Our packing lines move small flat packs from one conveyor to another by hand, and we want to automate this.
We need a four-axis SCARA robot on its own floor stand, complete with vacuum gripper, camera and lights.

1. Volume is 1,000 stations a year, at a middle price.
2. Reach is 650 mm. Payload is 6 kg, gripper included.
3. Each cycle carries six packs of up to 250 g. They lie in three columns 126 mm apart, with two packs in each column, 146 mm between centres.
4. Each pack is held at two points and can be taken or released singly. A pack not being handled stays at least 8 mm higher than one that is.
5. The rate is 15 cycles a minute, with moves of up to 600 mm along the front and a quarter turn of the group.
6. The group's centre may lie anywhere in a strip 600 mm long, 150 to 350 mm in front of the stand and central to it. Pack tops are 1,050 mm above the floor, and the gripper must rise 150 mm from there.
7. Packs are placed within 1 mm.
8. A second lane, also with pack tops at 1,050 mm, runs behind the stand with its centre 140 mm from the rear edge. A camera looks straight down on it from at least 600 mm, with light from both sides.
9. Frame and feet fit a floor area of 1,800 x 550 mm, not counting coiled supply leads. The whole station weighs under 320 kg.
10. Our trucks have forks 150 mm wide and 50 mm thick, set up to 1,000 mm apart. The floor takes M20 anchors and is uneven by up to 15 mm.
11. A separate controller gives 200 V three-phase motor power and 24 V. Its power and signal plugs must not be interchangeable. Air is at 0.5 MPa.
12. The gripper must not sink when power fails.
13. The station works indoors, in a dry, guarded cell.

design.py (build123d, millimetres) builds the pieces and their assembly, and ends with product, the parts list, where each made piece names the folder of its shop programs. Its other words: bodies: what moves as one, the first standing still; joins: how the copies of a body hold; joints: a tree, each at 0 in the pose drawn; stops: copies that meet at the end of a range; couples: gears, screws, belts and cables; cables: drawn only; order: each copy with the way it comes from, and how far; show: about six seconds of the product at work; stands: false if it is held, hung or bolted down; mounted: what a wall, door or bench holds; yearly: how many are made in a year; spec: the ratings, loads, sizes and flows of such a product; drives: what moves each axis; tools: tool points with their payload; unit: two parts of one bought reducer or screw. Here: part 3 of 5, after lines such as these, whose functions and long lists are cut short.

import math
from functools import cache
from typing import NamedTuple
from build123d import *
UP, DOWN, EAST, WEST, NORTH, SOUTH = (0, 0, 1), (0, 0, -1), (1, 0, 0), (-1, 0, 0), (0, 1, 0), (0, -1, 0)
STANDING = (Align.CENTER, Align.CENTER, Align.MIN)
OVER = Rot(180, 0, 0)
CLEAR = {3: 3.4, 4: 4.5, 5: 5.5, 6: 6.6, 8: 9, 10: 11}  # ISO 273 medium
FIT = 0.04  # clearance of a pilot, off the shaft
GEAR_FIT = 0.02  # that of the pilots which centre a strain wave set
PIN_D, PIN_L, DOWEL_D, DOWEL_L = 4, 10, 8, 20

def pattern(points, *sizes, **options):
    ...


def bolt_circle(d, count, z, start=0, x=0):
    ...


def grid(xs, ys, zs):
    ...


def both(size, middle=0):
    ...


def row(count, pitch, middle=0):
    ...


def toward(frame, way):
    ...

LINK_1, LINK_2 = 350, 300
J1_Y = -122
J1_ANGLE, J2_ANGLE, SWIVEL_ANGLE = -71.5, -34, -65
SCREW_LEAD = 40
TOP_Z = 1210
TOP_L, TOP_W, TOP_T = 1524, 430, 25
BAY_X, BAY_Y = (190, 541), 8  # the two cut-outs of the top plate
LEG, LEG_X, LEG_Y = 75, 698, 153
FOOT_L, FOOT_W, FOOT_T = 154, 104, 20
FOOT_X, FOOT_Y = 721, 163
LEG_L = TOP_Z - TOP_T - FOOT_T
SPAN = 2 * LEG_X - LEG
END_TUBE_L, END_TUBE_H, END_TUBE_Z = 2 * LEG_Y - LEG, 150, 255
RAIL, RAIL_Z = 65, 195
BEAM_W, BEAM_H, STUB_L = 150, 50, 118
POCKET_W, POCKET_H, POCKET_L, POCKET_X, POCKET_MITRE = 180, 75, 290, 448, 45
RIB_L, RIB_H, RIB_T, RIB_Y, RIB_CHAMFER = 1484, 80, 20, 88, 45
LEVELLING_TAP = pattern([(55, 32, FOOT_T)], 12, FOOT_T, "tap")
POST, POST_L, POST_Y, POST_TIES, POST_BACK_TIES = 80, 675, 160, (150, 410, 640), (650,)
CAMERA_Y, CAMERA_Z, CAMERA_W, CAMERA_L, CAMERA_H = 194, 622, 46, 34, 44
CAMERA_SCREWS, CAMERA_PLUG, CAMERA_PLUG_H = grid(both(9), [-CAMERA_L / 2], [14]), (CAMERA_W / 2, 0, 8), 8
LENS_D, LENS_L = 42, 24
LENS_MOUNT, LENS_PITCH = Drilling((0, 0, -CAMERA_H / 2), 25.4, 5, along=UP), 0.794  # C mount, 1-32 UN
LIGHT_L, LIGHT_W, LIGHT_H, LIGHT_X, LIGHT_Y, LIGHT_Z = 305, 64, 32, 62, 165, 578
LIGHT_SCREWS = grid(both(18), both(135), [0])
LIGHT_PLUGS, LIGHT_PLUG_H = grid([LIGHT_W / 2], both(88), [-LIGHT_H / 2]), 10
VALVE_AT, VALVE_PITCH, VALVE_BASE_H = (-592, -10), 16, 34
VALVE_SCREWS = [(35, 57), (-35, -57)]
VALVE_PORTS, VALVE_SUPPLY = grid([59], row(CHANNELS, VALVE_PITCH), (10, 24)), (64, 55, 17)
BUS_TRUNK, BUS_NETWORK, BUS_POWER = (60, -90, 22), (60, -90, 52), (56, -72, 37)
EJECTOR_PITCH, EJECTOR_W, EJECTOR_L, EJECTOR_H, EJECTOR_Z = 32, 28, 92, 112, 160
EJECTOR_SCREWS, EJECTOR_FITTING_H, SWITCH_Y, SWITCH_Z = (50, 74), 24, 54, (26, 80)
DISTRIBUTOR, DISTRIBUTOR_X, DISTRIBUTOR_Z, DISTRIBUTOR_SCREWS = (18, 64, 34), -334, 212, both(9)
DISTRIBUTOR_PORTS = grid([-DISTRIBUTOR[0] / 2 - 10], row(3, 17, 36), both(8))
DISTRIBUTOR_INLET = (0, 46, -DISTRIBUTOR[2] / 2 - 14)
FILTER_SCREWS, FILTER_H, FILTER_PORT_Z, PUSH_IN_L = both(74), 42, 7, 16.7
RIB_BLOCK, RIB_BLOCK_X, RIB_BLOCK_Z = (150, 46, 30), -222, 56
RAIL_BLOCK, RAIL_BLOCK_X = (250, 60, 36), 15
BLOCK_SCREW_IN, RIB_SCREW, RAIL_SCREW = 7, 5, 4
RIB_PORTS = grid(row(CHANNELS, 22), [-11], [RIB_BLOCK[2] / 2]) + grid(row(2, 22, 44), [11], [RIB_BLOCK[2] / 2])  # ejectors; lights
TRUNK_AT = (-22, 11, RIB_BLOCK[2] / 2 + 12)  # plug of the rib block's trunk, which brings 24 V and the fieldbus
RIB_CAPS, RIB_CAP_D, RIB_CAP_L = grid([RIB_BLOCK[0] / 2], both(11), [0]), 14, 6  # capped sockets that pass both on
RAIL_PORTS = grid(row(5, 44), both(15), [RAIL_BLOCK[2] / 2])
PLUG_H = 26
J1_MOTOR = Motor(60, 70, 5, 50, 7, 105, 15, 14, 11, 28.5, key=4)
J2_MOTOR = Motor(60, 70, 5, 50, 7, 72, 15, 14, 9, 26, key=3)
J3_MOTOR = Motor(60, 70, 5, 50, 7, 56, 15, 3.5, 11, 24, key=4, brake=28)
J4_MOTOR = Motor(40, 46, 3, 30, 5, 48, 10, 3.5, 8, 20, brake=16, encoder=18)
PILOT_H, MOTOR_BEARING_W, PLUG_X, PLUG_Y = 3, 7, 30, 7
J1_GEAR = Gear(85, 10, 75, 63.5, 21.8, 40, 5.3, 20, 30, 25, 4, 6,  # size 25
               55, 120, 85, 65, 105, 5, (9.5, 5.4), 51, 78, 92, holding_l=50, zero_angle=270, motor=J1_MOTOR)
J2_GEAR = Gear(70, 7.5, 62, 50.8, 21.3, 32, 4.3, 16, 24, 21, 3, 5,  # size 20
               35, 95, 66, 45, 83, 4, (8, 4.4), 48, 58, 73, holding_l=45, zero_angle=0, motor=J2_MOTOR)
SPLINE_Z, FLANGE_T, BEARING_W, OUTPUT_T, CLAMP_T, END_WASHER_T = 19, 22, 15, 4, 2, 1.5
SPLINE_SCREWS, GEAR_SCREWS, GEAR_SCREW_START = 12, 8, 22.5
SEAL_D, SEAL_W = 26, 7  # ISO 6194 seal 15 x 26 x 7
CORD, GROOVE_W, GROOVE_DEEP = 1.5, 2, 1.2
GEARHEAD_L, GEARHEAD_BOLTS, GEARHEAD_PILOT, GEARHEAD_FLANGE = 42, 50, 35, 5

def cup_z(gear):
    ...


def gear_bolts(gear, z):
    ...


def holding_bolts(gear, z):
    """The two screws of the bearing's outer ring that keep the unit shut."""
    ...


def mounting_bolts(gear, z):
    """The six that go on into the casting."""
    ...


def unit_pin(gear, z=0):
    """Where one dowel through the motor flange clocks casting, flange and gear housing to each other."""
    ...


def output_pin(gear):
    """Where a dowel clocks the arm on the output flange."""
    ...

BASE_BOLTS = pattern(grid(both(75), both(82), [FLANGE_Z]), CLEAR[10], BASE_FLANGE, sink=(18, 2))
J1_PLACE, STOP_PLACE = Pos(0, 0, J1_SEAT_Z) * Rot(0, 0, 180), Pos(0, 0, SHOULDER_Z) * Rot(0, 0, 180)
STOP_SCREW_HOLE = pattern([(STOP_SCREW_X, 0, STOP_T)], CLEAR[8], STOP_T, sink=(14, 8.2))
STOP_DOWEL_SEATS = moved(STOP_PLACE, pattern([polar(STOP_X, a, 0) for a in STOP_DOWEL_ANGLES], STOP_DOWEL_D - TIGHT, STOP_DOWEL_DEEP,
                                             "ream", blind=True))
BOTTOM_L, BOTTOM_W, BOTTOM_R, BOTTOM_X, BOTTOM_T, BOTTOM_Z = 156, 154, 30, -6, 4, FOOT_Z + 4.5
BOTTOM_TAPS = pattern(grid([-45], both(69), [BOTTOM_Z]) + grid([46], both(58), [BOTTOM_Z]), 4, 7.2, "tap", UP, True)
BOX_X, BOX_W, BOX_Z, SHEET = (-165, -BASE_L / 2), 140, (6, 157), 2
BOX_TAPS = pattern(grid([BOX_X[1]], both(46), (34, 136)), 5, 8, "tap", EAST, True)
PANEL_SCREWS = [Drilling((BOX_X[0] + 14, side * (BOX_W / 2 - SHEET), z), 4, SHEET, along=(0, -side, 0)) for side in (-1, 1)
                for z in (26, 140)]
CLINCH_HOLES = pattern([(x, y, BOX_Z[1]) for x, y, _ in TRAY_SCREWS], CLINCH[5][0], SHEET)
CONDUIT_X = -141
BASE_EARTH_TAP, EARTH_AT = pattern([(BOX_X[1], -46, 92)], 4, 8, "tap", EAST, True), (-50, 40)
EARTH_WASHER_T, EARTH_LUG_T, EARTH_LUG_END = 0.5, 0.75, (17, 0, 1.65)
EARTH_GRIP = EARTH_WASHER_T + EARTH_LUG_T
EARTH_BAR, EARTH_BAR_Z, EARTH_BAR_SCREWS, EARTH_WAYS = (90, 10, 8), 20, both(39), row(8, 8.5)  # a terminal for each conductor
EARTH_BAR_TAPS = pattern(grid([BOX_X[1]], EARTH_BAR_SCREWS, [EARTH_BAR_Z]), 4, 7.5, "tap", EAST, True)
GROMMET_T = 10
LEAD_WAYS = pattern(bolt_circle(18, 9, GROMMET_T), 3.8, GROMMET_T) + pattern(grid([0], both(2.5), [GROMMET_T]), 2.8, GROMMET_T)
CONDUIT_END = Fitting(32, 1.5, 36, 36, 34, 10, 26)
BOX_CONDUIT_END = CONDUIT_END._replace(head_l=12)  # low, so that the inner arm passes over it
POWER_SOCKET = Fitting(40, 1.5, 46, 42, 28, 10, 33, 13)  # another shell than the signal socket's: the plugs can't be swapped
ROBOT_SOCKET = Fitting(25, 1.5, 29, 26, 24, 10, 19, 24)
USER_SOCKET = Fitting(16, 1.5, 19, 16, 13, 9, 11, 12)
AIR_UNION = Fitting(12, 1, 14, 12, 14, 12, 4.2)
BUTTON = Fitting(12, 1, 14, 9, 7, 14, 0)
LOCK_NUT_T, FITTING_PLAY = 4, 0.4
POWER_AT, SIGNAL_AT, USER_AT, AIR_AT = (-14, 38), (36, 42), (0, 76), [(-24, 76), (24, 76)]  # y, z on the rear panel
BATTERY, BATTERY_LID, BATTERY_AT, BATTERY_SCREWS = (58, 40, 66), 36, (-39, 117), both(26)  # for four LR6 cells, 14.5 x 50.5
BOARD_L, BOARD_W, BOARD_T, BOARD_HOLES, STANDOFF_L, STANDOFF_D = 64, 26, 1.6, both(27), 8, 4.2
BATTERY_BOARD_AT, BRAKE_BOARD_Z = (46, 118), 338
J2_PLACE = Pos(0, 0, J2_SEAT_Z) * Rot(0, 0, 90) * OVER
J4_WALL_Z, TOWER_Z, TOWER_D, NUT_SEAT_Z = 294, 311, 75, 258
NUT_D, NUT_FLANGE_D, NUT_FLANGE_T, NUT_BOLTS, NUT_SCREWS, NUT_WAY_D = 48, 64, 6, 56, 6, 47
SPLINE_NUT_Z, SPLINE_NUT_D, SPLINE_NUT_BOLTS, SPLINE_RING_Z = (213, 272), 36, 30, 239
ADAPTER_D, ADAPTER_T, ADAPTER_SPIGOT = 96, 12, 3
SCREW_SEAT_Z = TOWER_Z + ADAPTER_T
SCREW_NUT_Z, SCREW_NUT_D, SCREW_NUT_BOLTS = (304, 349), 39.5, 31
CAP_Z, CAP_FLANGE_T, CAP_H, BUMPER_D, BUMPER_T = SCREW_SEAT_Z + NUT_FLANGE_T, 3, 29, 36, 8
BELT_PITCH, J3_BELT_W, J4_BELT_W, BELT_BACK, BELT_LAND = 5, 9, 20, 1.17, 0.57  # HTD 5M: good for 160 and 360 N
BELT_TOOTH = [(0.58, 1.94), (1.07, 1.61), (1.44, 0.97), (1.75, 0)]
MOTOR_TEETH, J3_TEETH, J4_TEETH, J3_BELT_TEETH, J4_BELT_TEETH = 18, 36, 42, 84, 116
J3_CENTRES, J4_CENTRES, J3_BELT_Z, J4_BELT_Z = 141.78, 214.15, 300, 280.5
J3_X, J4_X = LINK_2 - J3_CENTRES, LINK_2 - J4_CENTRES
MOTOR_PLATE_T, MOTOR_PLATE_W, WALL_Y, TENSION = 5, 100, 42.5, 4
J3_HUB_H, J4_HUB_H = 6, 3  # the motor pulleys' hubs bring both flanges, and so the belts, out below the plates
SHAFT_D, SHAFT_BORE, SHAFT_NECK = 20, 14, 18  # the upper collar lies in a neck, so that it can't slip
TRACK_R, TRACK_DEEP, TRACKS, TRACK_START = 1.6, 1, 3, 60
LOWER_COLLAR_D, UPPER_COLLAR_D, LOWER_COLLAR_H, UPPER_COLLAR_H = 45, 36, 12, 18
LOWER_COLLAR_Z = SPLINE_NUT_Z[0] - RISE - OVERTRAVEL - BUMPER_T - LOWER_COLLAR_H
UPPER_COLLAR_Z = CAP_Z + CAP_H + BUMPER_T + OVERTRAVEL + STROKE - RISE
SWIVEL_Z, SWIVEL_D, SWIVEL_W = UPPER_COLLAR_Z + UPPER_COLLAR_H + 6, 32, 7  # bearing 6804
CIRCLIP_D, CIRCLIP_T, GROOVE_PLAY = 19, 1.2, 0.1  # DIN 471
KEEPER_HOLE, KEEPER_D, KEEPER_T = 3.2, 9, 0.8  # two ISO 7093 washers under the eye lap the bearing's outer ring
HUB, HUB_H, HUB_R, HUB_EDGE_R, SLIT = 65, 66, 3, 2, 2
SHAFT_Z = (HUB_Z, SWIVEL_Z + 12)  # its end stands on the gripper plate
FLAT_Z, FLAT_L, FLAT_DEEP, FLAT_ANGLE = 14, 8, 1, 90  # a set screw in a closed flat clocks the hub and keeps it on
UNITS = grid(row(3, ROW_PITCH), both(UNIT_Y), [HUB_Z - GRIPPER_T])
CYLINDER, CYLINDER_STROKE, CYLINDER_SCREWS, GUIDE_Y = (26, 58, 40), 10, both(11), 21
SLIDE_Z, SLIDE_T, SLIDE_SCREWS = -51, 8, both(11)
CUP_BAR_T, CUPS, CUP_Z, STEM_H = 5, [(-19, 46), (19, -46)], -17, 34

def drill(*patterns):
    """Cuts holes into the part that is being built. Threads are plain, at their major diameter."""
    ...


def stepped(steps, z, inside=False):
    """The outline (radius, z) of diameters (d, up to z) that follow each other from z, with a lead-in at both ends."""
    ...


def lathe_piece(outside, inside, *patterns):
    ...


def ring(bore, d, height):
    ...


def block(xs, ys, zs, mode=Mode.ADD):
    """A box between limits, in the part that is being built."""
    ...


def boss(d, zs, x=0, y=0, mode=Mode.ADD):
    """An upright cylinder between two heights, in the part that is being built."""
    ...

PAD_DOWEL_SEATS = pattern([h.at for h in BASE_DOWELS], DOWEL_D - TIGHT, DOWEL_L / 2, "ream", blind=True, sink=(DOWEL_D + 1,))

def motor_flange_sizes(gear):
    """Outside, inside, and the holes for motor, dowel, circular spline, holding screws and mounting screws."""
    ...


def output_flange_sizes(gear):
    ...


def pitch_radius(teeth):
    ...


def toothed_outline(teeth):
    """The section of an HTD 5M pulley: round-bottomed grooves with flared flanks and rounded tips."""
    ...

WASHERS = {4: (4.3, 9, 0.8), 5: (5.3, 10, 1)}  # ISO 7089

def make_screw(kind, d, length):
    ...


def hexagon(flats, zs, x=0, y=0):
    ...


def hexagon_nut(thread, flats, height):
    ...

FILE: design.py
def make_earth_washer():
    return ring(4.3, 8, EARTH_WASHER_T)


def make_earth_lug():
    with BuildPart() as lug:
        boss(8, (0, EARTH_LUG_T))
        block((0, 8), both(1.2), (0, EARTH_LUG_T))
        Hole(4.3 / 2)
        with Locations(Plane(EARTH_LUG_END, z_dir=WEST)):  # the crimp's sleeve
            Cylinder(2.15, 10, align=STANDING)
    return lug.part


def make_earth_nut():
    return hexagon_nut(4, 7, 3.2)


def make_earth_bar():
    length, width, height = EARTH_BAR
    with BuildPart() as bar:
        Box(length, width, height, align=STANDING)
        for x in EARTH_WAYS:  # the terminals' slotted screws
            boss(6, (height, height + 3), x)
            block(both(0.5, x), both(3), (height + 2, height + 3), Mode.SUBTRACT)
        drill(pattern(grid(EARTH_WAYS, [width / 2], [height / 2]), 4.5, width, along=SOUTH),
              pattern(grid(EARTH_BAR_SCREWS, [0], [height]), CLEAR[4], height))
    return bar.part


def make_lead_grommet():
    return lathe_piece(stepped([(CONDUIT_END.bore + 0.4, GROMMET_T)], 0), [(0, 0), (0, GROMMET_T)], LEAD_WAYS)


def panel_fitting(fitting):
    with BuildPart() as piece:
        boss(fitting.thread, (-fitting.tail, 0))
        hexagon(fitting.flats, (0, LOCK_NUT_T))
        boss(fitting.head_d - 0.5, (0, fitting.head_l))
        chamfer(piece.faces().sort_by(Axis.Z)[-1].edges(), 1)
        if fitting.poles:  # a socket: its insert lies back, with a key
            boss(fitting.bore, (LOCK_NUT_T, fitting.head_l), mode=Mode.SUBTRACT)
            block(both(1, fitting.bore / 2 - 0.5), both(1), (LOCK_NUT_T, fitting.head_l - 2))
        elif fitting.bore:
            Hole(fitting.bore / 2)
    return piece.part


def lock_nut(fitting):
    return hexagon_nut(fitting.thread, fitting.flats, LOCK_NUT_T)


def make_conduit_end():
    return panel_fitting(CONDUIT_END)


def make_conduit_end_nut():
    return lock_nut(CONDUIT_END)


def make_box_conduit_end():
    return panel_fitting(BOX_CONDUIT_END)


def make_power_socket():
    return panel_fitting(POWER_SOCKET)


def make_power_socket_nut():
    return lock_nut(POWER_SOCKET)


def make_robot_socket():
    return panel_fitting(ROBOT_SOCKET)


def make_robot_socket_nut():
    return lock_nut(ROBOT_SOCKET)


def make_user_socket():
    return panel_fitting(USER_SOCKET)


def make_user_socket_nut():
    return lock_nut(USER_SOCKET)


def make_air_union():
    return panel_fitting(AIR_UNION)


def make_air_union_nut():
    return lock_nut(AIR_UNION)


def make_button():
    return panel_fitting(BUTTON)


def make_button_nut():
    return lock_nut(BUTTON)


def make_battery_box():
    deep, width, height = BATTERY
    with BuildPart() as box:
        block((0, BATTERY_TAPS[0].depth), both(8), both(height / 2))
        fillet(box.edges().filter_by(Axis.X), 3)
        block((0, deep), both(width / 2), both(width / 2))
        with BuildSketch(Plane.YZ):
            RectangleRounded(BATTERY_LID, BATTERY_LID, 2)
        extrude(amount=-SHEET - 2)
        drill(BATTERY_TAPS)
    return box.part


BATTERY_TAPS = pattern(grid([0], [0], BATTERY_SCREWS), 4, 7, "tap", EAST)


# ================================================================ Bought: motors
def motor_room(motor):
    """Heights of the ends of the room between a motor's two bearings."""
    return 2 + MOTOR_BEARING_W - motor.length, -2 - MOTOR_BEARING_W


def octagon(flats, zs):
    with BuildSketch(Plane.XY.offset(zs[0])) as section:
        RegularPolygon(flats / 2, 8, major_radius=False, rotation=22.5)
    extrude(section.sketch, amount=zs[1] - zs[0])


def motor_case(motor):
    with BuildPart() as case:
        with BuildSketch():
            RectangleRounded(motor.side, motor.side, motor.side / 12)
            with Locations(bolt_circle(motor.bolts, 4, 0, 45)):
                Circle(CLEAR[motor.screw] / 2, mode=Mode.SUBTRACT)
        extrude(amount=-motor.flange)
        octagon(motor.side - 1, (-motor.length, 0))
        boss(motor.pilot - FIT, (0, PILOT_H - 0.1))
        boss(motor.side - 7, motor_room(motor), mode=Mode.SUBTRACT)
        boss(motor.journal + 13, (2 - motor.length, -2), mode=Mode.SUBTRACT)
        Hole(motor.journal / 2 + 0.5)
    return case.part


def motor_stator(motor):
    low, high = motor_room(motor)
    bore, d = motor.side / 2 + 1, motor.side - 7
    return lathe_piece(stepped([(d - 4, low + 7), (d, high - 7), (d - 4, high - 1)], low + 1),
                       stepped([(bore + 3, low + 7), (bore, high - 7), (bore + 3, high - 1)], low + 1, inside=True))


def motor_bearing(motor):
    return ring(motor.journal + FIT, motor.journal + 13, MOTOR_BEARING_W)


def end_tap(motor):
    return pattern([(0, 0, motor.shaft_l)], 4, 10, "tap")


def shaft_key(motor):
    """The parallel key on a drive's shaft, toward +x, in the part that is being built."""
    block((3, motor.shaft / 2 + 0.35 * motor.key), both(motor.key / 2), (motor.shoulder, motor.shaft_l - 1))


def keyed_bore(motor, height):
    """The bore and DIN 6885 keyway of a hub, in the part that is being built."""
    boss(motor.shaft, (0, height), mode=Mode.SUBTRACT)
    block((0, motor.shaft / 2 + 0.45 * motor.key), both(motor.key / 2), (0, height), Mode.SUBTRACT)


def motor_rotor(motor):
    low, high = motor_room(motor)
    tail = plug_z(motor)
    steps = [(8, -motor.length), (motor.journal, low + FIT), (motor.journal + 4, low + 7), (motor.side / 2, high - 7),
             (motor.journal + 4, high - FIT),
             (motor.journal, motor.shoulder), (motor.shaft, motor.shaft_l)]
    with BuildPart() as rotor:
        add(lathe_piece(stepped(steps, tail), [(0, tail), (0, motor.shaft_l)]))
        boss(24, (tail, tail + 2))  # the encoder's code disc
        if motor.brake:
            boss(motor.side - 18, (-motor.length - 6, -motor.length - 1))  # the brake's friction disc
        if motor.key:
            shaft_key(motor)
            drill(end_tap(motor))
    return rotor.part


def plug_z(motor):
    return -motor.length - motor.brake - motor.encoder / 2


def motor_encoder(motor):
    """The encoder's cap, with the keyed plugs for power and feedback."""
    top = -motor.length - motor.brake
    with BuildPart() as encoder:
        boss(min(motor.side - 2, 46), (top - motor.encoder, top))
        chamfer(encoder.faces().sort_by(Axis.Z)[0].edges(), 2)
        for y in both(PLUG_Y):
            block((0, PLUG_X), both(5.5, y), both(7, plug_z(motor)))
        boss(28, (plug_z(motor) - 2, top), mode=Mode.SUBTRACT)
    return encoder.part


def make_j1_motor_case():
    return motor_case(J1_MOTOR)


def make_j1_stator():
    return motor_stator(J1_MOTOR)


def make_j1_motor_bearing():
    return motor_bearing(J1_MOTOR)


def make_j1_rotor():
    return motor_rotor(J1_MOTOR)


def make_j1_encoder():
    return motor_encoder(J1_MOTOR)


def make_j2_motor_case():
    return motor_case(J2_MOTOR)


def make_j2_stator():
    return motor_stator(J2_MOTOR)


def make_j2_motor_bearing():
    return motor_bearing(J2_MOTOR)


def make_j2_rotor():
    return motor_rotor(J2_MOTOR)


def make_j2_encoder():
    return motor_encoder(J2_MOTOR)


def make_j3_motor_case():
    return motor_case(J3_MOTOR)


def make_j3_stator():
    return motor_stator(J3_MOTOR)


def make_j3_motor_bearing():
    return motor_bearing(J3_MOTOR)


def make_j3_rotor():
    return motor_rotor(J3_MOTOR)


def make_j3_encoder():
    return motor_encoder(J3_MOTOR)


def make_j4_motor_case():
    return motor_case(J4_MOTOR)


def make_j4_stator():
    return motor_stator(J4_MOTOR)


def make_j4_motor_bearing():
    return motor_bearing(J4_MOTOR)


def make_j4_rotor():
    return motor_rotor(J4_MOTOR)


def make_j4_encoder():
    return motor_encoder(J4_MOTOR)


def brake_plug(motor):
    return (motor.side / 2 + 4, 0, -motor.length - motor.brake / 2)


def motor_brake(motor):
    top, (x, _, z) = -motor.length, brake_plug(motor)
    with BuildPart() as brake:
        octagon(motor.side - 1, (top - motor.brake, top))
        block((0, x), both(5), both(5, z))
        boss(motor.side - 16, (top - 6.2, top), mode=Mode.SUBTRACT)
        Hole(5)
    return brake.part


def make_j3_brake():
    return motor_brake(J3_MOTOR)


def make_j4_brake():
    return motor_brake(J4_MOTOR)


GEARHEAD_MOTOR_TAPS = pattern(bolt_circle(J4_MOTOR.bolts, 4, -GEARHEAD_L), J4_MOTOR.screw, 6, "tap", UP)


def make_gearhead_case():
    with BuildPart() as case:
        with BuildSketch():
            RectangleRounded(42, 42, 3)
            with Locations(bolt_circle(GEARHEAD_BOLTS, 4, 0, 45)):
                Circle(CLEAR[3] / 2, mode=Mode.SUBTRACT)
        extrude(amount=-GEARHEAD_FLANGE)
        with BuildSketch(Plane.XY.offset(-GEARHEAD_L)):
            RectangleRounded(J4_MOTOR.side, J4_MOTOR.side, 3, rotation=45)
        extrude(amount=6)
        boss(J4_MOTOR.side - 1, (-GEARHEAD_L, 0))
        boss(GEARHEAD_PILOT - FIT, (0, PILOT_H - 0.1))
        boss(J4_MOTOR.pilot, (-GEARHEAD_L, PILOT_H - GEARHEAD_L), mode=Mode.SUBTRACT)
        boss(32, (-22, -8), mode=Mode.SUBTRACT)
        Hole((15 + FIT) / 2)
        drill(GEARHEAD_MOTOR_TAPS)
    return case.part


def make_gearhead_carrier():
    outside = stepped([(31, -8 - FIT), (15, J3_MOTOR.shoulder), (J3_MOTOR.shaft, J3_MOTOR.shaft_l)], FIT - 22)
    with BuildPart() as carrier:
        add(lathe_piece(outside, [(5, FIT - 22), (5, -12), (0, -12), (0, J3_MOTOR.shaft_l)]))
        shaft_key(J3_MOTOR)
    return carrier.part


def make_gearhead_sun():
    low, end = J4_MOTOR.shoulder - GEARHEAD_L, J4_MOTOR.shaft_l - GEARHEAD_L + 0.5
    return lathe_piece(stepped([(14, -23), (9.6, -13)], low), [(J4_MOTOR.shaft / 2, low), (J4_MOTOR.shaft / 2, end), (0, end), (0, -13)])


# ================================================================ Bought: gear sets, bearings and seals
def circular_spline(gear):
    top = SPLINE_Z + gear.spline_w
    return lathe_piece(stepped([(gear.spline_d - GEAR_FIT, top)], SPLINE_Z), [(gear.teeth_d / 2 + 0.05, z) for z in (SPLINE_Z, top)],
                       pattern(bolt_circle(gear.spline_bolts, SPLINE_SCREWS, top), CLEAR[gear.spline_screw], gear.spline_w))


def flexspline(gear):
    r, wall, top, hub = gear.teeth_d / 2 - 0.2, 0.8, cup_z(gear), gear.boss_d / 2
    outside = [(r, SPLINE_Z), (r, top - 3), (r - 2.5, top - 0.5), (hub, top - 0.5), (hub, top)]
    inside = [(r - wall, SPLINE_Z), (r - wall, top - 3.4), (r - 2.9, top - 0.5 - wall), (hub, top - 0.5 - wall), (hub, top - gear.boss_t),
              (gear.boss_bore / 2, top - gear.boss_t), (gear.boss_bore / 2, top)]
    return lathe_piece(outside, inside, pattern(bolt_circle(gear.boss_bolts, GEAR_SCREWS, top), CLEAR[gear.cup_screw], gear.boss_t))


def wave_top(gear):
    return SPLINE_Z + gear.spline_w - 0.3


def wave_generator(gear):
    motor = gear.motor
    with BuildPart() as plug:
        boss(gear.teeth_d - 2.2, (SPLINE_Z + 0.5, wave_top(gear)))
        with Locations((0, 0, wave_top(gear) - 2)):  # the gap between the races of the flexible bearing
            add(ring(gear.teeth_d - 14, gear.teeth_d - 7, 2), mode=Mode.SUBTRACT)
        boss(gear.hub_d, (motor.shoulder, wave_top(gear)))
        keyed_bore(motor, wave_top(gear))
    return plug.part


def raceway(r, z, play):
    """The V in which two rings run on each other, from below."""
    return [(r + play, z - 2), (r + 2 + play, z), (r + play, z + 2)]


def outer_ring(gear):
    low, high, r = gear.bearing_z, gear.bearing_z + BEARING_W, gear.rollers_d / 2 - 1
    return lathe_piece(stepped([(gear.bearing_d - GEAR_FIT, high)], low),
                       [(r + 2, low), *raceway(r, (low + high) / 2, FIT), (r + 2, high)],
                       pattern(gear_bolts(gear, high), CLEAR[gear.screw], BEARING_W, sink=gear.sink))


def inner_ring_taps(gear):
    return pattern(bolt_circle(gear.inner_bolts, GEAR_SCREWS, gear.bearing_z + BEARING_W), gear.screw, BEARING_W, "tap")


def inner_ring(gear):
    low, high, r = gear.bearing_z, gear.bearing_z + BEARING_W, gear.rollers_d / 2 - 1
    return lathe_piece([(r - 1, low), *raceway(r, (low + high) / 2, 0), (r - 1, high)],
                       stepped([(gear.bearing_bore, high)], low, inside=True), inner_ring_taps(gear))


def o_ring(bore):
    with BuildPart() as seal:
        Torus((bore + CORD) / 2, CORD / 2)
    return seal.part


def make_j1_circular_spline():
    return circular_spline(J1_GEAR)


def make_j1_flexspline():
    return flexspline(J1_GEAR)


def make_j1_wave_generator():
    return wave_generator(J1_GEAR)


def make_j1_bearing_outer_ring():
    return outer_ring(J1_GEAR)


def make_j1_bearing_inner_ring():
    return inner_ring(J1_GEAR)


def make_j1_o_ring():
    return o_ring(J1_GEAR.o_ring)


def make_j1_spigot_o_ring():
    return o_ring(J1_GEAR.bearing_bore - 2 * CORD)


def make_j2_circular_spline():
    return circular_spline(J2_GEAR)


def make_j2_flexspline():
    return flexspline(J2_GEAR)


def make_j2_wave_generator():
    return wave_generator(J2_GEAR)


def make_j2_bearing_outer_ring():
    return outer_ring(J2_GEAR)


def make_j2_bearing_inner_ring():
    return inner_ring(J2_GEAR)


def make_j2_o_ring():
    return o_ring(J2_GEAR.o_ring)


def make_j2_spigot_o_ring():
    return o_ring(J2_GEAR.bearing_bore - 2 * CORD)


def make_shaft_seal():
    r, big = J1_MOTOR.journal / 2, SEAL_D / 2
    return lathe_piece([(big - 0.4, 0), (big, 0.7), (big, SEAL_W - 0.7), (big - 0.4, SEAL_W), (big - 1.5, SEAL_W), (big - 1.5, 2),
                        (r + 2.3, 2), (r + 2.3, 6.5)], [(r + 1.5, 0), (r + 1.4, 2), (r, 5), (r + 1.5, 6.5)])


def make_end_washer():
    return ring(4.3, 18, END_WASHER_T)


# ================================================================ Bought: ball screw spline, belts and collars
def make_shaft():
    low, high = SHAFT_Z
    centre, groove = SHAFT_D / 2 + TRACK_R - TRACK_DEEP, CIRCLIP_T + GROOVE_PLAY
    steps = [(SHAFT_D, UPPER_COLLAR_Z - GROOVE_PLAY), (SHAFT_NECK, UPPER_COLLAR_Z + UPPER_COLLAR_H), (SHAFT_D, SWIVEL_Z - groove),
             (CIRCLIP_D, SWIVEL_Z), (SHAFT_D, SWIVEL_Z + SWIVEL_W), (CIRCLIP_D, SWIVEL_Z + SWIVEL_W + groove), (SHAFT_D, high)]
    with BuildPart() as shaft:
        add(lathe_piece(stepped(steps, low), stepped([(SHAFT_BORE, high)], low, inside=True)))
        block((SHAFT_D / 2 - FLAT_DEEP, SHAFT_D), both(SHAFT_D), both(FLAT_L / 2, low + FLAT_Z), Mode.SUBTRACT)
        with BuildSketch(Plane.XY.offset(low)):  # the spline's ball tracks
            with PolarLocations(centre, TRACKS, TRACK_START):
                Circle(TRACK_R)
        extrude(amount=UPPER_COLLAR_Z - low - 4, mode=Mode.SUBTRACT)
        helix = Edge.make_helix(SCREW_LEAD, SCREW_LEAD, SHAFT_D / 2)  # one turn of the screw's ball track
        section = Face(Wire.make_polygon([(SHAFT_D / 2 + r, 0, z) for r, z in ((0.5, -2.2), (-0.7, -0.7), (-0.7, 0.7), (0.5, 2.2))]))
        turn = Solid.sweep(section, helix, is_frenet=True)
        for z in range(LOWER_COLLAR_Z + LOWER_COLLAR_H + BUMPER_T + 4, UPPER_COLLAR_Z - SCREW_LEAD, SCREW_LEAD):
            add(Pos(0, 0, z) * Rot(0, 0, 20) * turn, mode=Mode.SUBTRACT)
    return shaft.part


SPLINE_NUT_TAPS = pattern(bolt_circle(SPLINE_NUT_BOLTS, 4, SPLINE_NUT_Z[1], 45), 4, 8, "tap")
SCREW_NUT_TAPS = pattern(bolt_circle(SCREW_NUT_BOLTS, 4, SCREW_NUT_Z[0], 45), 4, 8, "tap", UP)


def nut_ring(d, low, seat, start):
    """The flanged outer ring of a nut's support bearing."""
    high = seat + NUT_FLANGE_T
    return lathe_piece(stepped([(NUT_D - FIT, seat), (NUT_FLANGE_D, high)], low),
                       [(d / 2 + FIT, low), *raceway(d / 2, seat - 5, FIT), (d / 2 + FIT, high)],
                       pattern(bolt_circle(NUT_BOLTS, NUT_SCREWS, high, start), CLEAR[4], NUT_FLANGE_T))


def rotary_nut(d, zs, seat, taps):
    return lathe_piece([(d / 2, zs[0]), *raceway(d / 2, seat - 5, 0), (d / 2, zs[1])],
                       stepped([(SHAFT_D + FIT, zs[1])], zs[0], inside=True), taps)


def make_spline_nut_ring():
    return nut_ring(SPLINE_NUT_D, SPLINE_RING_Z, NUT_SEAT_Z, 0)


def make_screw_nut_ring():
    return nut_ring(SCREW_NUT_D, TOWER_Z - ADAPTER_SPIGOT, SCREW_SEAT_Z, 30)


def make_spline_nut():
    with BuildPart() as nut:
        add(rotary_nut(SPLINE_NUT_D - FIT, SPLINE_NUT_Z, NUT_SEAT_Z, SPLINE_NUT_TAPS))
        with BuildSketch(Plane.XY.offset(SPLINE_NUT_Z[0] + 4)):  # the rows of balls
            with PolarLocations(SHAFT_D / 2 + TRACK_R - TRACK_DEEP, TRACKS, TRACK_START + FLAT_ANGLE - J1_ANGLE - J2_ANGLE):
                Circle(TRACK_R - FIT)
        extrude(amount=SPLINE_NUT_Z[1] - SPLINE_NUT_Z[0] - 14)
    return nut.part


def make_screw_nut():
    return rotary_nut(SCREW_NUT_D - FIT, SCREW_NUT_Z, SCREW_SEAT_Z, SCREW_NUT_TAPS)


def make_lift_bumper():
    return ring(SHAFT_D + 2, BUMPER_D, BUMPER_T)


PULLEY_SET_TAP = pattern([(0, 10, 3)], 4, 5, "tap", SOUTH)
J4_PULLEY_SET_TAP = pattern([(0, 14, J4_HUB_H + J4_BELT_W / 2 + 2)], 4, 9, "tap", SOUTH)


def motor_pulley(belt_w, hub_h, set_tap):
    """A pulley with two flanges, which keep its belt in line."""
    top = hub_h + belt_w + 4
    with BuildPart() as pulley:
        extrude(Pos(0, 0, hub_h) * toothed_outline(MOTOR_TEETH), amount=top - hub_h)
        boss(20, (0, top))
        for zs in ((hub_h, hub_h + 1), (top - 1, top)):
            boss(32, zs)
        keyed_bore(J3_MOTOR, top)
        drill(set_tap)
    return pulley.part


def make_motor_pulley():
    return motor_pulley(J3_BELT_W, J3_HUB_H, PULLEY_SET_TAP)


def make_j4_motor_pulley():
    return motor_pulley(J4_BELT_W, J4_HUB_H, J4_PULLEY_SET_TAP)


def set_screw(d, length):
    with BuildPart() as screw:
        add(lathe_piece([(d / 2 - 0.5, -length), (d / 2, 0.5 - length), (d / 2, 0)], [(0, -length), (0, 0)]))
        with BuildSketch():
            RegularPolygon(d / 4, 6, major_radius=False)
        extrude(amount=-d / 2, mode=Mode.SUBTRACT)
    return screw.part


def make_set_screw():
    return set_screw(4, 5)


HUB_SET_L = 12


def make_hub_set_screw():
    return set_screw(6, HUB_SET_L)


def toothed_belt(teeth, big_teeth, centres, width):
    """A belt from the motor's pulley at the origin to the nut's pulley on +x."""
    small, big = pitch_radius(MOTOR_TEETH), pitch_radius(big_teeth)
    lean = math.asin((big - small) / centres)
    run, wrap = centres * math.cos(lean), big * (math.pi / 2 + lean)

    def spot(s, h):  # s along the upper half of the pitch line from the nut's far side, h outside it
        if s < wrap:
            return centres + (big + h) * math.cos(s / big), (big + h) * math.sin(s / big)
        if s < wrap + run:
            return (centres - (big + h) * math.sin(lean) - (s - wrap) * math.cos(lean),
                    (big + h) * math.cos(lean) - (s - wrap) * math.sin(lean))
        turn = math.pi / 2 + lean + (s - wrap - run) / small
        return (small + h) * math.cos(turn), (small + h) * math.sin(turn)

    tooth = [(-u, deep) for u, deep in BELT_TOOTH[::-1]] + BELT_TOOTH
    half = [spot(k * BELT_PITCH + u, -BELT_LAND - deep) for k in range(teeth // 2 + 1)
            for u, deep in tooth][len(BELT_TOOTH):-len(BELT_TOOTH)]
    a, b = spot(wrap, BELT_BACK), spot(wrap + run, BELT_BACK)
    with BuildPart() as belt:
        with BuildLine() as back:
            Line(a, b)
            ThreePointArc(b, (-small - BELT_BACK, 0), (b[0], -b[1]))
            Line((b[0], -b[1]), (a[0], -a[1]))
            ThreePointArc((a[0], -a[1]), spot(0, BELT_BACK), a)
        extrude(Face(back.wire(), [Wire.make_polygon(half + [(x, -y) for x, y in half[::-1]])]), amount=width, dir=UP)
    return belt.part


def make_j3_belt():
    return toothed_belt(J3_BELT_TEETH, J3_TEETH, J3_CENTRES, J3_BELT_W)


def make_j4_belt():
    return toothed_belt(J4_BELT_TEETH, J4_TEETH, J4_CENTRES, J4_BELT_W)


def make_lower_collar():
    """A slit collar with its clamp screw."""
    d, height = LOWER_COLLAR_D, LOWER_COLLAR_H
    with BuildPart() as collar:
        add(lathe_piece(stepped([(d, height)], 0), stepped([(SHAFT_D, height)], 0, inside=True)))
        block((0, d), both(SLIT / 2), (0, height), Mode.SUBTRACT)
        with Locations(Plane(((SHAFT_D + d) / 4, 4, height / 2), z_dir=NORTH)):
            Cylinder(3.8, d, align=STANDING, mode=Mode.SUBTRACT)
            add(make_screw("Cap screw", 4, 10))
    return collar.part


COLLAR_SCREW_X, COLLAR_GRIP = 13.3, 4
COLLAR_TAP = pattern([(-COLLAR_SCREW_X, SLIT / 4, UPPER_COLLAR_H / 2)], 4, 14, "tap", NORTH)


def make_upper_collar():
    """One half of a two-piece collar."""
    r = UPPER_COLLAR_D / 2
    with BuildPart() as half:
        add(ring(SHAFT_NECK, UPPER_COLLAR_D, UPPER_COLLAR_H))
        block(both(r), (-r, SLIT / 4), (0, UPPER_COLLAR_H), Mode.SUBTRACT)
        drill(COLLAR_TAP, pattern([(COLLAR_SCREW_X, r, UPPER_COLLAR_H / 2)], CLEAR[4], r, along=SOUTH, sink=(7.4, r - COLLAR_GRIP)))
    return half.part


def make_swivel_inner_ring():
    return ring(SHAFT_D, 23.8, SWIVEL_W)


def make_swivel_outer_ring():
    r = SWIVEL_D / 2
    return lathe_piece([(r - 0.3, 0), (r, 0.3), (r, SWIVEL_W - 0.3), (r - 0.3, SWIVEL_W)], [(12.15, 0), (12.15, SWIVEL_W)])


def make_keeper_washer():
    return ring(KEEPER_HOLE, KEEPER_D, KEEPER_T)


def make_circlip():
    with BuildPart() as clip:
        add(ring(CIRCLIP_D, 23.6, CIRCLIP_T))
        block((0, SHAFT_D), both(1), (0, CIRCLIP_T), Mode.SUBTRACT)
    return clip.part


# ================================================================ Bought: gripper, pneumatics and vision
CYLINDER_TAPS = pattern(grid([0], CYLINDER_SCREWS, [0]), 5, 11, "tap")
SLIDE_TAPS = pattern(grid([0], SLIDE_SCREWS, [SLIDE_Z]), 4, SLIDE_T, "tap", UP)
CYLINDER_PORTS = (-10, -30)
PISTON_Z = (-14, -8)


def make_cylinder_body():
    width, length, height = CYLINDER
    with BuildPart() as body:
        block(both(width / 2), both(length / 2), (-height, 0))
        chamfer(body.edges().filter_by(Axis.Z), 2)
        for x, y, _ in grid(both(width / 2), row(3, 12), [0]):  # grooves for the reed switches
            block(both(3, x), both(2, y), (-height, 0), Mode.SUBTRACT)
        for y in both(GUIDE_Y):
            boss(8 + FIT, (-height, -1), y=y, mode=Mode.SUBTRACT)
        boss(12 + FIT, (PISTON_Z[0] - CYLINDER_STROKE, PISTON_Z[1]), mode=Mode.SUBTRACT)
        boss(6 + FIT, (-height, PISTON_Z[0]), mode=Mode.SUBTRACT)
        with Locations([Plane((0, length / 2, z), z_dir=NORTH) for z in CYLINDER_PORTS]):  # push-in fittings
            Cylinder(4.5, 7, align=STANDING)
        drill(CYLINDER_TAPS)
    return body.part


def make_cylinder_slide():
    with BuildPart() as slide:
        block(both(CYLINDER[0] / 2 - 2), both(CYLINDER[1] / 2 - 1), (SLIDE_Z, SLIDE_Z + SLIDE_T))
        for y in both(GUIDE_Y):
            boss(8, (SLIDE_Z, -3), y=y)
        boss(6, (SLIDE_Z, PISTON_Z[1]))
        boss(12, PISTON_Z)
        drill(SLIDE_TAPS)
    return slide.part


def make_cup_stem():
    """z = 0 is the underside of its hexagon; a push-in fitting on top, a barb below."""
    with BuildPart() as stem:
        boss(6, (CUP_Z - 14, 0))
        with Locations((0, 0, CUP_Z - 14)):
            Cone(3, 3.6, 4, align=STANDING)
        boss(10, (CUP_Z, 0))
        hexagon(15, (0, 5))
        boss(14.5, (0, STEM_H - 5))
        boss(10, (0, STEM_H))
        Hole(1.5)
    return stem.part


def make_stem_nut():
    return hexagon_nut(10, 16, 5)


def make_suction_cup():
    outside = [(10, -39), (6, -34), (9, -31), (6, -28), (9, -25), (7, -22), (8, -20), (8, 0)]
    return lathe_piece(outside, [(9.2, -39), (4.8, -34), (7.6, -31), (4.8, -28), (7.6, -25), (3, -20), (3, 0)])


VALVE_HOLES = pattern([(x, y, VALVE_BASE_H) for x, y in VALVE_SCREWS], CLEAR[5], VALVE_BASE_H)


def make_valve_base():
    with BuildPart() as base:
        block((-46, 52), both(64), (0, VALVE_BASE_H))
        with Locations([Plane(p, z_dir=WEST) for p in VALVE_PORTS]):
            Cylinder(5.5, 7, align=STANDING)
        with Locations(Plane(VALVE_SUPPLY, z_dir=WEST)):
            Cylinder(8, 12, align=STANDING)
        drill(VALVE_HOLES)
    return base.part


def make_valve():
    with BuildPart() as valve:
        block((-22, 46), both(VALVE_PITCH / 2 - 0.5), (VALVE_BASE_H, 72))
        chamfer(valve.faces().sort_by(Axis.Z)[-1].edges(), 1.5)
        boss(5, (72, 73.5), -12)
    return valve.part


def make_valve_solenoid():
    with BuildPart() as coil:
        block((-50, -22), both(VALVE_PITCH / 2 - 2), (VALVE_BASE_H, 74))
        chamfer(coil.edges().filter_by(Axis.Y).group_by(Axis.Z)[-1].sort_by(Axis.X)[0], 6)
    return coil.part


def make_bus_unit():
    with BuildPart() as unit:
        block((-52, 46), (-116, -64), (0, 76))
        chamfer(unit.edges().filter_by(Axis.X).group_by(Axis.Z)[-1], 3)
        with Locations([Plane(p, z_dir=WEST) for p in (BUS_TRUNK, BUS_NETWORK)]):
            Cylinder(9, 14, align=STANDING)
        with Locations(Plane(BUS_POWER, z_dir=WEST)):
            Cylinder(6, 10, align=STANDING)
    return unit.part


EJECTOR_TAPS = pattern(grid([0], [0], EJECTOR_SCREWS), 4, 9, "tap", NORTH)
EJECTOR_PORTS, EJECTOR_SUPPLY, SWITCH_PLUG_Y = (10, 27), 45, 76
DISTRIBUTOR_TAPS = pattern(grid([0], [0], DISTRIBUTOR_SCREWS), 4, 9, "tap", NORTH)


def make_ejector():
    with BuildPart() as ejector:
        with BuildSketch(Plane.YZ):
            Polygon((0, 0), (EJECTOR_L, 0), (EJECTOR_L, SWITCH_Z[0]), (SWITCH_Y, SWITCH_Z[0]), (SWITCH_Y, EJECTOR_H), (0, EJECTOR_H),
                    align=None)
        extrude(amount=EJECTOR_W / 2, both=True)
        for y in (*EJECTOR_PORTS, EJECTOR_SUPPLY):  # push-in fittings
            boss(14, (EJECTOR_H, EJECTOR_H + EJECTOR_FITTING_H), y=y)
        drill(EJECTOR_TAPS)
    return ejector.part


def make_vacuum_switch():
    with BuildPart() as switch:
        block(both(EJECTOR_W / 2), (SWITCH_Y, EJECTOR_L), SWITCH_Z)
        boss(9, (SWITCH_Z[1], SWITCH_Z[1] + 10), y=SWITCH_PLUG_Y)
    return switch.part


def make_air_distributor():
    width, length, height = DISTRIBUTOR
    with BuildPart() as distributor:
        block(both(width / 2), (0, length), both(height / 2))
        with Locations([Plane(p, z_dir=EAST) for p in DISTRIBUTOR_PORTS]):
            Cylinder(7, width, align=STANDING)
        boss(17, (DISTRIBUTOR_INLET[2], 0), y=DISTRIBUTOR_INLET[1])
        drill(DISTRIBUTOR_TAPS)
    return distributor.part


def make_push_in_fitting():
    with BuildPart() as fitting:
        boss(5, (-4, 0))
        hexagon(10, (0, 4))
        boss(9.8, (0, 14.5))
        boss(8, (0, PUSH_IN_L))
        boss(4, (4, PUSH_IN_L), mode=Mode.SUBTRACT)
        Hole(2.5 / 2)
    return fitting.part


def make_vacuum_filter():
    return lathe_piece(stepped([(6, 0), (14, 6), (22, FILTER_H - 8), (11, FILTER_H)], -6), [(1.5, -6), (1.5, FILTER_H)])


def sensor_block(size, ports, screw):
    with BuildPart() as box:
        Box(*size)
        chamfer(box.faces().sort_by(Axis.Z)[-1].edges(), 2)
        drill(pattern(ports, 12, 8), pattern(grid(both(size[0] / 2 - BLOCK_SCREW_IN), [size[1] / 2], [0]), CLEAR[screw], size[1],
                                             along=SOUTH))
    return box.part


def make_rib_block():
    with BuildPart() as box:
        add(sensor_block(RIB_BLOCK, RIB_PORTS, RIB_SCREW))
        boss(19, (0, TRUNK_AT[2]), *TRUNK_AT[:2])
        with Locations([Plane(p, z_dir=EAST) for p in RIB_CAPS]):
            Cylinder(RIB_CAP_D / 2, RIB_CAP_L, align=STANDING)
    return box.part


def make_rail_block():
    return sensor_block(RAIL_BLOCK, RAIL_PORTS, RAIL_SCREW)


def make_sensor_plug():
    return lathe_piece(stepped([(12, 0), (17, 11), (13, PLUG_H - 6), (8, PLUG_H)], -7), [(0, -7), (0, PLUG_H)])

CAMERA_TAPS = pattern(CAMERA_SCREWS, 5, 9, "tap", NORTH)
LIGHT_TAPS = pattern(LIGHT_SCREWS, 5, 11, "tap")


def make_camera():
    with BuildPart() as camera:
        Box(CAMERA_W, CAMERA_L, CAMERA_H)
        fillet(camera.edges().filter_by(Axis.Z), 5)
        with Locations(Plane(CAMERA_PLUG, z_dir=EAST)):
            Cylinder(6, CAMERA_PLUG_H, align=STANDING)
        drill(CAMERA_TAPS, [LENS_MOUNT])
    return camera.part


def make_camera_lens():
    back = -CAMERA_H / 2
    front = back - LENS_L
    barrel = [(LENS_D, front + 9), (LENS_D - 3, front + 12), (LENS_D, back - 2), (32, back), (LENS_MOUNT.d, back + 4)]
    return lathe_piece(stepped(barrel, front), [(17, front), (16, front + 3), (0, front + 3), (0, back + 4)])


def make_bar_light():
    with BuildPart() as light:
        with BuildSketch(Plane.YZ):
            half = [(LIGHT_L / 2 - 16, -LIGHT_H), (LIGHT_L / 2, -LIGHT_H / 2), (LIGHT_L / 2, 0)]
            Polygon(*half, *[(-y, z) for y, z in half[::-1]], align=None)
        extrude(amount=LIGHT_W / 2, both=True)
        block(both(LIGHT_W / 2 - 8), both(LIGHT_L / 2 - 24), (-LIGHT_H, 2 - LIGHT_H), Mode.SUBTRACT)
        add(make_light_window(), mode=Mode.SUBTRACT)
        with Locations([Plane(p, z_dir=EAST) for p in LIGHT_PLUGS]):  # the lead's socket, and a capped one to chain lights
            Cylinder(8, LIGHT_PLUG_H, align=STANDING)
        drill(LIGHT_TAPS)
    return light.part


def make_light_window():
    with BuildPart() as window:
        block(both(LIGHT_W / 2 - 6), both(LIGHT_L / 2 - 22), (1.5 - LIGHT_H, 3.5 - LIGHT_H))
    return window.part


# ================================================================ Where the copies go, in the order of assembly
FLOOR = Location()
TABLE = Pos(0, 0, TOP_Z)
ROBOT = TABLE * Pos(0, J1_Y, 0)
INNER = ROBOT * Rot(0, 0, J1_ANGLE)
OUTER = INNER * Pos(LINK_1, 0, 0) * Rot(0, 0, J2_ANGLE)
QUILL = OUTER * Pos(LINK_2, 0, 0)
TOOL = Pos(QUILL.position)
SWIVEL = TOOL * Rot(0, 0, SWIVEL_ANGLE) * Pos(0, 0, SWIVEL_Z)
MAST = TABLE * Pos(0, POST_Y, 0)
J1_UNIT, J2_UNIT = ROBOT * J1_PLACE, OUTER * J2_PLACE
J3_UNIT = OUTER * Pos(J3_X, 0, TOWER_Z + MOTOR_PLATE_T) * Rot(0, 0, -90) * OVER
GEARHEAD = OUTER * Pos(J4_X, 0, J4_WALL_Z + MOTOR_PLATE_T) * OVER
J4_UNIT = GEARHEAD * Pos(0, 0, -GEARHEAD_L) * Rot(0, 0, -135)
VALVES = TABLE * Pos(*VALVE_AT, 0)
RIB_SENSORS = TABLE * Pos(RIB_BLOCK_X, RIB_Y + (RIB_T + RIB_BLOCK[1]) / 2, RIB_BLOCK_Z)
RAIL_SENSORS = Pos(RAIL_BLOCK_X, -LEG_Y - (RAIL + RAIL_BLOCK[1]) / 2, RAIL_Z)
LIFTERS = [TOOL * Pos(p) * Rot(0, 0, 0 if p[1] > 0 else 180) for p in UNITS]
SIDES = (-1, 1)

places, bodies, joins, order, screw_sizes = {}, {"stand": []}, [], [], {}


def put(piece, body, *where):
    """Places copies of a piece on a body, and gives their names."""
    known = places.setdefault(piece, [])
    names = [f"{piece}-{len(known) + k + 1}" for k in range(len(where))]
    known += where
    bodies.setdefault(body, []).extend(names)
    return names


def seat(at, z_dir, x_dir=None):
    return Plane(at, x_dir=x_dir, z_dir=z_dir).location


def step(names, travel, way=UP, frame=FLOOR):
    return {"put": names, "from": toward(frame, way), "travel": travel}


def group(name, steps, *way_in):
    return [{"group": name, "steps": steps}, step(["@" + name], *way_in)]


def join(how, names, others):
    """Joins each copy to its partner, or all to one."""
    joins.extend([a, b, how] for a, b in zip(names, others * len(names)))
    return names


def screws(kind, d, length, body, frame, holes, grip=0, room=10):
    """The steps that drive a screw into each hole; its head bears grip above the hole's mouth, and it comes from room beyond its length.

    Cap screws are class 12.9. All but the earth screws and those that bear on plastics are set with medium threadlocker.
    """
    piece = f"{kind} screw M{d}x{length}"
    screw_sizes[piece] = (f"{kind} screw", d, length)
    ways = {}
    for hole in holes:
        out = -Vector(hole.along)
        ways.setdefault(tuple(out), []).extend(put(piece, body, frame * seat(Vector(hole.at) + out * grip, out)))
    return [step(names, length + room, way, frame) for way, names in ways.items()]


def fittings(piece, fitting, body, *seats, t=SHEET, nut=None):
    """Panel fittings from outside, then their lock nuts from inside."""
    return [step(put(piece, body, *seats), fitting.tail + 5, UP, seats[0]),
            step(put(nut or f"{piece} nut", body, *[s * Pos(0, 0, -t - LOCK_NUT_T) for s in seats]), fitting.tail, DOWN, seats[0])]


def conduit_end(piece, body, frame, t):
    """A conduit fitting in a sheet, and the grommet in its tail that grips each lead."""
    steps = fittings(piece, CONDUIT_END, body, frame, t=t, nut="Conduit end nut")
    return steps + [step(join("press", put("Lead grommet", body, frame * Pos(0, 0, -CONDUIT_END.tail)), steps[0]["put"]), GROMMET_T + 2,
                         DOWN, frame)]


def earth_lug(body, frame):
    """A serrated washer, which bites through the paint, and the ring terminal on it."""
    return [step(put("Earth washer", body, frame), 12, UP, frame),
            step(put("Earth lug", body, frame * Pos(0, 0, EARTH_WASHER_T)), 12, UP, frame)]


def board_on(piece, body, sheet, frame):
    """A board on two standoffs that are pressed into a sheet; frame: on the sheet's far face."""
    posts = join("press", put("Standoff", body, *[frame * Pos(x, 0, 0) for x in BOARD_HOLES]), sheet)
    return [step(posts, 12, DOWN, frame), step(put(piece, body, frame * Pos(0, 0, STANDOFF_L)), 20, UP, frame),
            *screws("Cap", 3, 6, body, frame, pattern(grid(BOARD_HOLES, [0], [STANDOFF_L]), 3, STANDOFF_L), BOARD_T)]


def weld_stand():
    """MIG fillet welds, in a jig; the frame is coated afterwards."""
    under, corners = TOP_Z - TOP_T, [(a, b) for a in SIDES for b in SIDES]
    feet_at = [Pos(a * FOOT_X, b * FOOT_Y, FOOT_T / 2) * seat((0, 0, 0), (0, 0, a * b), (a, 0, 0)) * Pos(0, 0, -FOOT_T / 2)
               for a, b in corners]
    feet = put("Foot", "stand", *feet_at)
    legs = join("weld", put("Leg", "stand", *[Pos(a * LEG_X, b * LEG_Y, FOOT_T + LEG_L / 2) * Rot(0, 90, 0) for a, b in corners]), feet)
    low, high = [put("End tube", "stand", *[Pos(a * LEG_X, 0, z) * Rot(0, 0, 90) for a in SIDES])
                 for z in (END_TUBE_Z, under - END_TUBE_H / 2)]
    rails = put("Front rail", "stand", Pos(0, -LEG_Y, RAIL_Z)) + put("Rear rail", "stand", Pos(0, LEG_Y, RAIL_Z))
    pockets = put("Fork pocket", "stand", *[Pos(a * POCKET_X, 0, RAIL_Z + (RAIL + POCKET_H) / 2) * Rot(0, 0, 90) for a in SIDES])
    beam = put("Top beam", "stand", Pos(0, LEG_Y + (LEG - BEAM_W) / 2, under - BEAM_H / 2))
    stubs = join("weld", put("Beam stub", "stand", *[Pos(a * (SPAN - STUB_L) / 2, -LEG_Y, under - BEAM_H / 2) for a in SIDES]), legs[::2])
    gussets = [put("Gusset", "stand", *[seat((a * SPAN / 2, b * LEG_Y, z), (0, a * way, 0), (-a, 0, 0)) for a, b in corners])
               for z, way in ((RAIL_Z + RAIL / 2, 1), (under - BEAM_H, -1))]
    top = put("Top plate", "stand", TABLE)
    rib = join("weld", put("Rib", "stand", TABLE * Pos(0, RIB_Y + RIB_T / 2, 0) * Rot(90, 0, 0)), top)
    for k in (0, 1):
        join("weld", low + high, legs[k::2])
        join("weld", pockets, [rails[k]])
        join("weld", gussets[k], legs)
    join("weld", legs, rails)
    join("weld", legs[1::2], beam)
    join("weld", gussets[0], rails)
    join("weld", gussets[1], [stubs[0], beam[0], stubs[1], beam[0]])
    join("weld", legs + high + beam + stubs, top)
    order.extend([{"put": feet}, step(legs, 50), step(low, 120, EAST), step(high, 200), step(rails, 120, SOUTH), step(pockets, 100),
                  step(beam, 100), step(stubs, 100),
                  step(gussets[0] + gussets[1], 80, SOUTH), step(top, 50), step(rib, 50)])
    x, y, _ = LEVELLING_TAP[0].at
    spots = [Pos(a * (FOOT_X + x), b * (FOOT_Y + y), 0) for a, b in corners]
    order.extend(group("levelling screws",
                       [{"put": put("Levelling screw", "stand", *spots)},
                        step(put("Levelling nut", "stand", *[s * Pos(0, 0, FOOT_T) for s in spots]), 35, DOWN)], 25))
    for on, way, spots in ((legs[1], WEST, grid([-LEG_X - LEG / 2], [LEG_Y - 18], (348, 598, 802, 1031))),
                           (rails[0], SOUTH, grid((-503, -415, 356, 486), [-LEG_Y - RAIL / 2], [RAIL_Z - 10])),
                           (rib[0], NORTH, grid((-674, -429), [RIB_Y + RIB_T / 2], [TOP_Z + 58])),
                           (rib[0], SOUTH, [(-322, RIB_Y - RIB_T / 2, TOP_Z + 58)]),
                           (top[0], SOUTH, [(-340, BAY_Y, TOP_Z - TOP_T / 2)])):
        order.append(step(join("glue", put("Tie mount", "stand", *[seat(p, way, UP) for p in spots]), [on]), 20, way))


def servo(joint, motor, frame, body):
    """The parts of a motor, which come as one unit."""
    low, high = motor_room(motor)
    return (put(f"{joint} motor case", body, frame) + put(f"{joint} stator", body, frame) + put(f"{joint} encoder", body,
            frame) + put(f"{joint} rotor", f"{joint} rotor", frame)
            + put(f"{joint} motor bearing", body,
                  *[frame * Pos(0, 0, z) for z in (low - MOTOR_BEARING_W, high)]) + (put(f"{joint} brake", body,
                                                                                         frame) if motor.brake else []))


def gear_unit(joint, gear, frame, turn, fixed, turning):
    """Motor, strain wave set and output bearing, built and greased on the bench. turn: the output's angle in the unit."""
    rotor, output, small = f"{joint} rotor", frame * Rot(0, 0, turn), gear.spline_screw
    _, _, motor_taps, _, spline_taps, *_ = motor_flange_sizes(gear)
    flange, out_flange = put(f"{joint} motor flange", fixed, frame), put(f"{joint} output flange", turning, output)
    bearing = join("press", put(f"{joint} bearing inner ring", turning, output), out_flange)
    pins = (put("Flange pin", fixed, frame * Pos(unit_pin(gear)[0]) * Pos(0, 0, -PIN_L / 2))
            + put("Clocking pin", turning, output * Pos(output_pin(gear)[0]) * Pos(0, 0, -OUTPUT_T)))
    join("press", pins, flange + out_flange)
    seals = put(f"{joint} O-ring", fixed, *[frame * Pos(0, 0, z) for z in (FLANGE_T + GROOVE_DEEP / 2, gear.bearing_z - GROOVE_DEEP / 2)])
    return [
        {"put": flange},
        step(pins[:1], PIN_L, DOWN, frame),
        step(servo(joint, gear.motor, frame, fixed), 40, DOWN, frame),
        *screws("Cap", 5, 16, fixed, frame, motor_taps, gear.motor.flange),
        step(join("press", put("Shaft seal", fixed, frame * Pos(0, 0, PILOT_H)), flange), 35, UP, frame),
        step(put(f"{joint} circular spline", fixed, frame), 20, UP, frame),
        *screws("Cap", small, 4 * small, fixed, frame, spline_taps, gear.spline_w),
        step(put(f"{joint} wave generator", rotor, frame), 25, UP, frame),
        step(put("End washer", rotor, frame * Pos(0, 0, wave_top(gear))), 15, UP, frame),
        *screws("Cap", 4, 10, rotor, frame, end_tap(gear.motor), wave_top(gear) + END_WASHER_T - gear.motor.shaft_l),
        step(seals[:1], 20, UP, frame),
        step(put(f"{joint} gear housing", fixed, frame), 20, UP, frame),
        step(seals[1:], 10, UP, frame),
        *group(f"{joint} output", [
            {"put": out_flange},
            step(put(f"{joint} spigot O-ring", turning, output * Pos(0, 0, gear.bearing_z + BEARING_W / 2)), 15, DOWN, frame),
            step(bearing + put(f"{joint} bearing outer ring", fixed, frame), 25, DOWN, frame),
            step(pins[1:], PIN_L, UP, frame),
            step(put(f"{joint} flexspline", turning, output), 15, DOWN, frame),
            step(put(f"{joint} clamp ring", turning, output * Pos(0, 0, cup_z(gear) - gear.boss_t - CLAMP_T)), 35, DOWN, frame),
            *screws("Cap", gear.cup_screw, 2 * gear.cup_screw + 4, turning, output, output_flange_sizes(gear)[2], gear.boss_t + CLAMP_T)],
               45, UP, frame),
        *gear_screws(gear, frame, fixed, holding_bolts, gear.holding_l)]


def gear_screws(gear, frame, body, bolts=mounting_bolts, length=70):
    """The long screws through bearing and housing."""
    return screws("Cap", gear.screw, length, body, frame, pattern(bolts(gear, gear.bearing_z + BEARING_W), gear.screw, 0), -gear.sink[1])


def output_screws(washer, d, holes):
    """The screws that hold the inner arm on a gear's output, on washers that spare the casting."""
    floor = -holes[0].sink[1]
    seats = [INNER * seat(h.at, -Vector(h.along)) * Pos(0, 0, floor) for h in holes]
    return [step(put(washer, "inner arm", *seats), 15, UP, seats[0]),
            *screws("Cap", d, 20, "inner arm", INNER, holes, floor + WASHERS[d][2])]


def dowels(piece, holes, into):
    return step(join("press", put(piece, "stand", *[ROBOT * Pos(h.at) * Pos(0, 0, -h.depth) for h in holes]), into), 30)


def build_base():
    base = put("Base", "stand", ROBOT)
    order.append(dowels("Dowel", PAD_DOWEL_SEATS, ["Top plate-1"]))
    order.extend(group("base", [{"put": base}, step(put("Bottom plate", "stand", ROBOT * Pos(0, 0, BOTTOM_Z - BOTTOM_T)), 20, DOWN),
                                *screws("Countersunk", 4, 10, "stand", ROBOT, BOTTOM_TAPS, BOTTOM_T)], 100))
    order.extend(screws("Cap", 10, 35, "stand", ROBOT, BASE_BOLTS, -BASE_BOLTS[0].sink[1]))
    order.extend([dowels("Stop dowel", STOP_DOWEL_SEATS, base), step(put("Stop block", "stand", ROBOT * STOP_PLACE), 20)])
    order.extend(screws("Cap", 8, 20, "stand", ROBOT * STOP_PLACE, STOP_SCREW_HOLE, -STOP_SCREW_HOLE[0].sink[1]))
    order.extend(group("J1 unit", gear_unit("J1", J1_GEAR, J1_UNIT, J1_ANGLE, "stand", "inner arm"), 160))
    order.extend(gear_screws(J1_GEAR, J1_UNIT, "stand"))
    box = put("Cable box", "stand", ROBOT)
    nuts = join("press", put("Clinch nut", "stand", *[ROBOT * Pos(h.at) * Pos(0, 0, -SHEET) * OVER for h in CLINCH_HOLES]), box)
    order.extend(group("cable box", [{"put": box}, step(nuts, 15, DOWN)], 30, WEST))
    order.extend(screws("Cap", 5, 8, "stand", ROBOT, BOX_TAPS, SHEET))
    order.extend(earth_lug("stand", ROBOT * Pos(-SHEET, 0, 0) * seat(BASE_EARTH_TAP[0].at, WEST, DOWN)) + screws("Cap", 4, 10, "stand",
            ROBOT, BASE_EARTH_TAP, SHEET + EARTH_GRIP))
    order.append(step(put("Earth bar", "stand", ROBOT * seat((BOX_X[1] - SHEET, 0, EARTH_BAR_Z), WEST, SOUTH)), 80, WEST))
    order.extend(screws("Cap", 4, 16, "stand", ROBOT, EARTH_BAR_TAPS, SHEET + EARTH_BAR[2]))
    order.extend(conduit_end("Box conduit end", "stand", ROBOT * Pos(CONDUIT_X, 0, BOX_Z[1]), SHEET))
    panel = put("Rear panel", "stand", ROBOT)
    outside = lambda spots: [ROBOT * seat((BOX_X[0], *p), WEST, UP) for p in spots]
    battery = ROBOT * Pos(BOX_X[0] + SHEET, *BATTERY_AT)
    stud = ROBOT * seat((BOX_X[0] + SHEET, *EARTH_AT), EAST, UP)
    lips = [step(join("press", put("Panel nut", "stand", ROBOT * seat(h.at, h.along) * Pos(0, 0, SHEET)), panel), 5, h.along)
            for h in PANEL_SCREWS]
    order.extend(group("rear panel", [
        {"put": panel}, *lips, *screws("Button", 4, 8, "stand", stud, pattern([(0, 0, 0)], 4, 0, along=UP), SHEET),
        *earth_lug("stand", stud),
        step(put("Earth nut", "stand", stud * Pos(0, 0, EARTH_GRIP)), 12, EAST),
        *fittings("Power socket", POWER_SOCKET, "stand", *outside([POWER_AT])),
        *fittings("Robot socket", ROBOT_SOCKET, "stand", *outside([SIGNAL_AT])),
        *fittings("User socket", USER_SOCKET, "stand", *outside([USER_AT])),
        *fittings("Air union", AIR_UNION, "stand", *outside(AIR_AT)),
        *board_on("Battery board", "stand", panel, ROBOT * seat((BOX_X[0], *BATTERY_BOARD_AT), EAST, UP)),
        step(put("Battery box", "stand", battery), 30, EAST), *screws("Button", 4, 8, "stand", battery, BATTERY_TAPS, SHEET)], 40, WEST))
    order.extend(screws("Button", 4, 8, "stand", ROBOT, PANEL_SCREWS, SHEET))


def belt_drive(piece, frame, body, set_tap):
    """The pulley on a drive's keyed shaft, and the set screw that keeps it against the shoulder."""
    pulley = frame * Pos(0, 0, J3_MOTOR.shoulder)
    return [step(put(piece, body, pulley), 30, UP, frame),
            step(put("Set screw", body, pulley * seat((0, J3_MOTOR.shaft / 2 + 5, set_tap[0].at[2]), NORTH)), 12, NORTH, frame)]
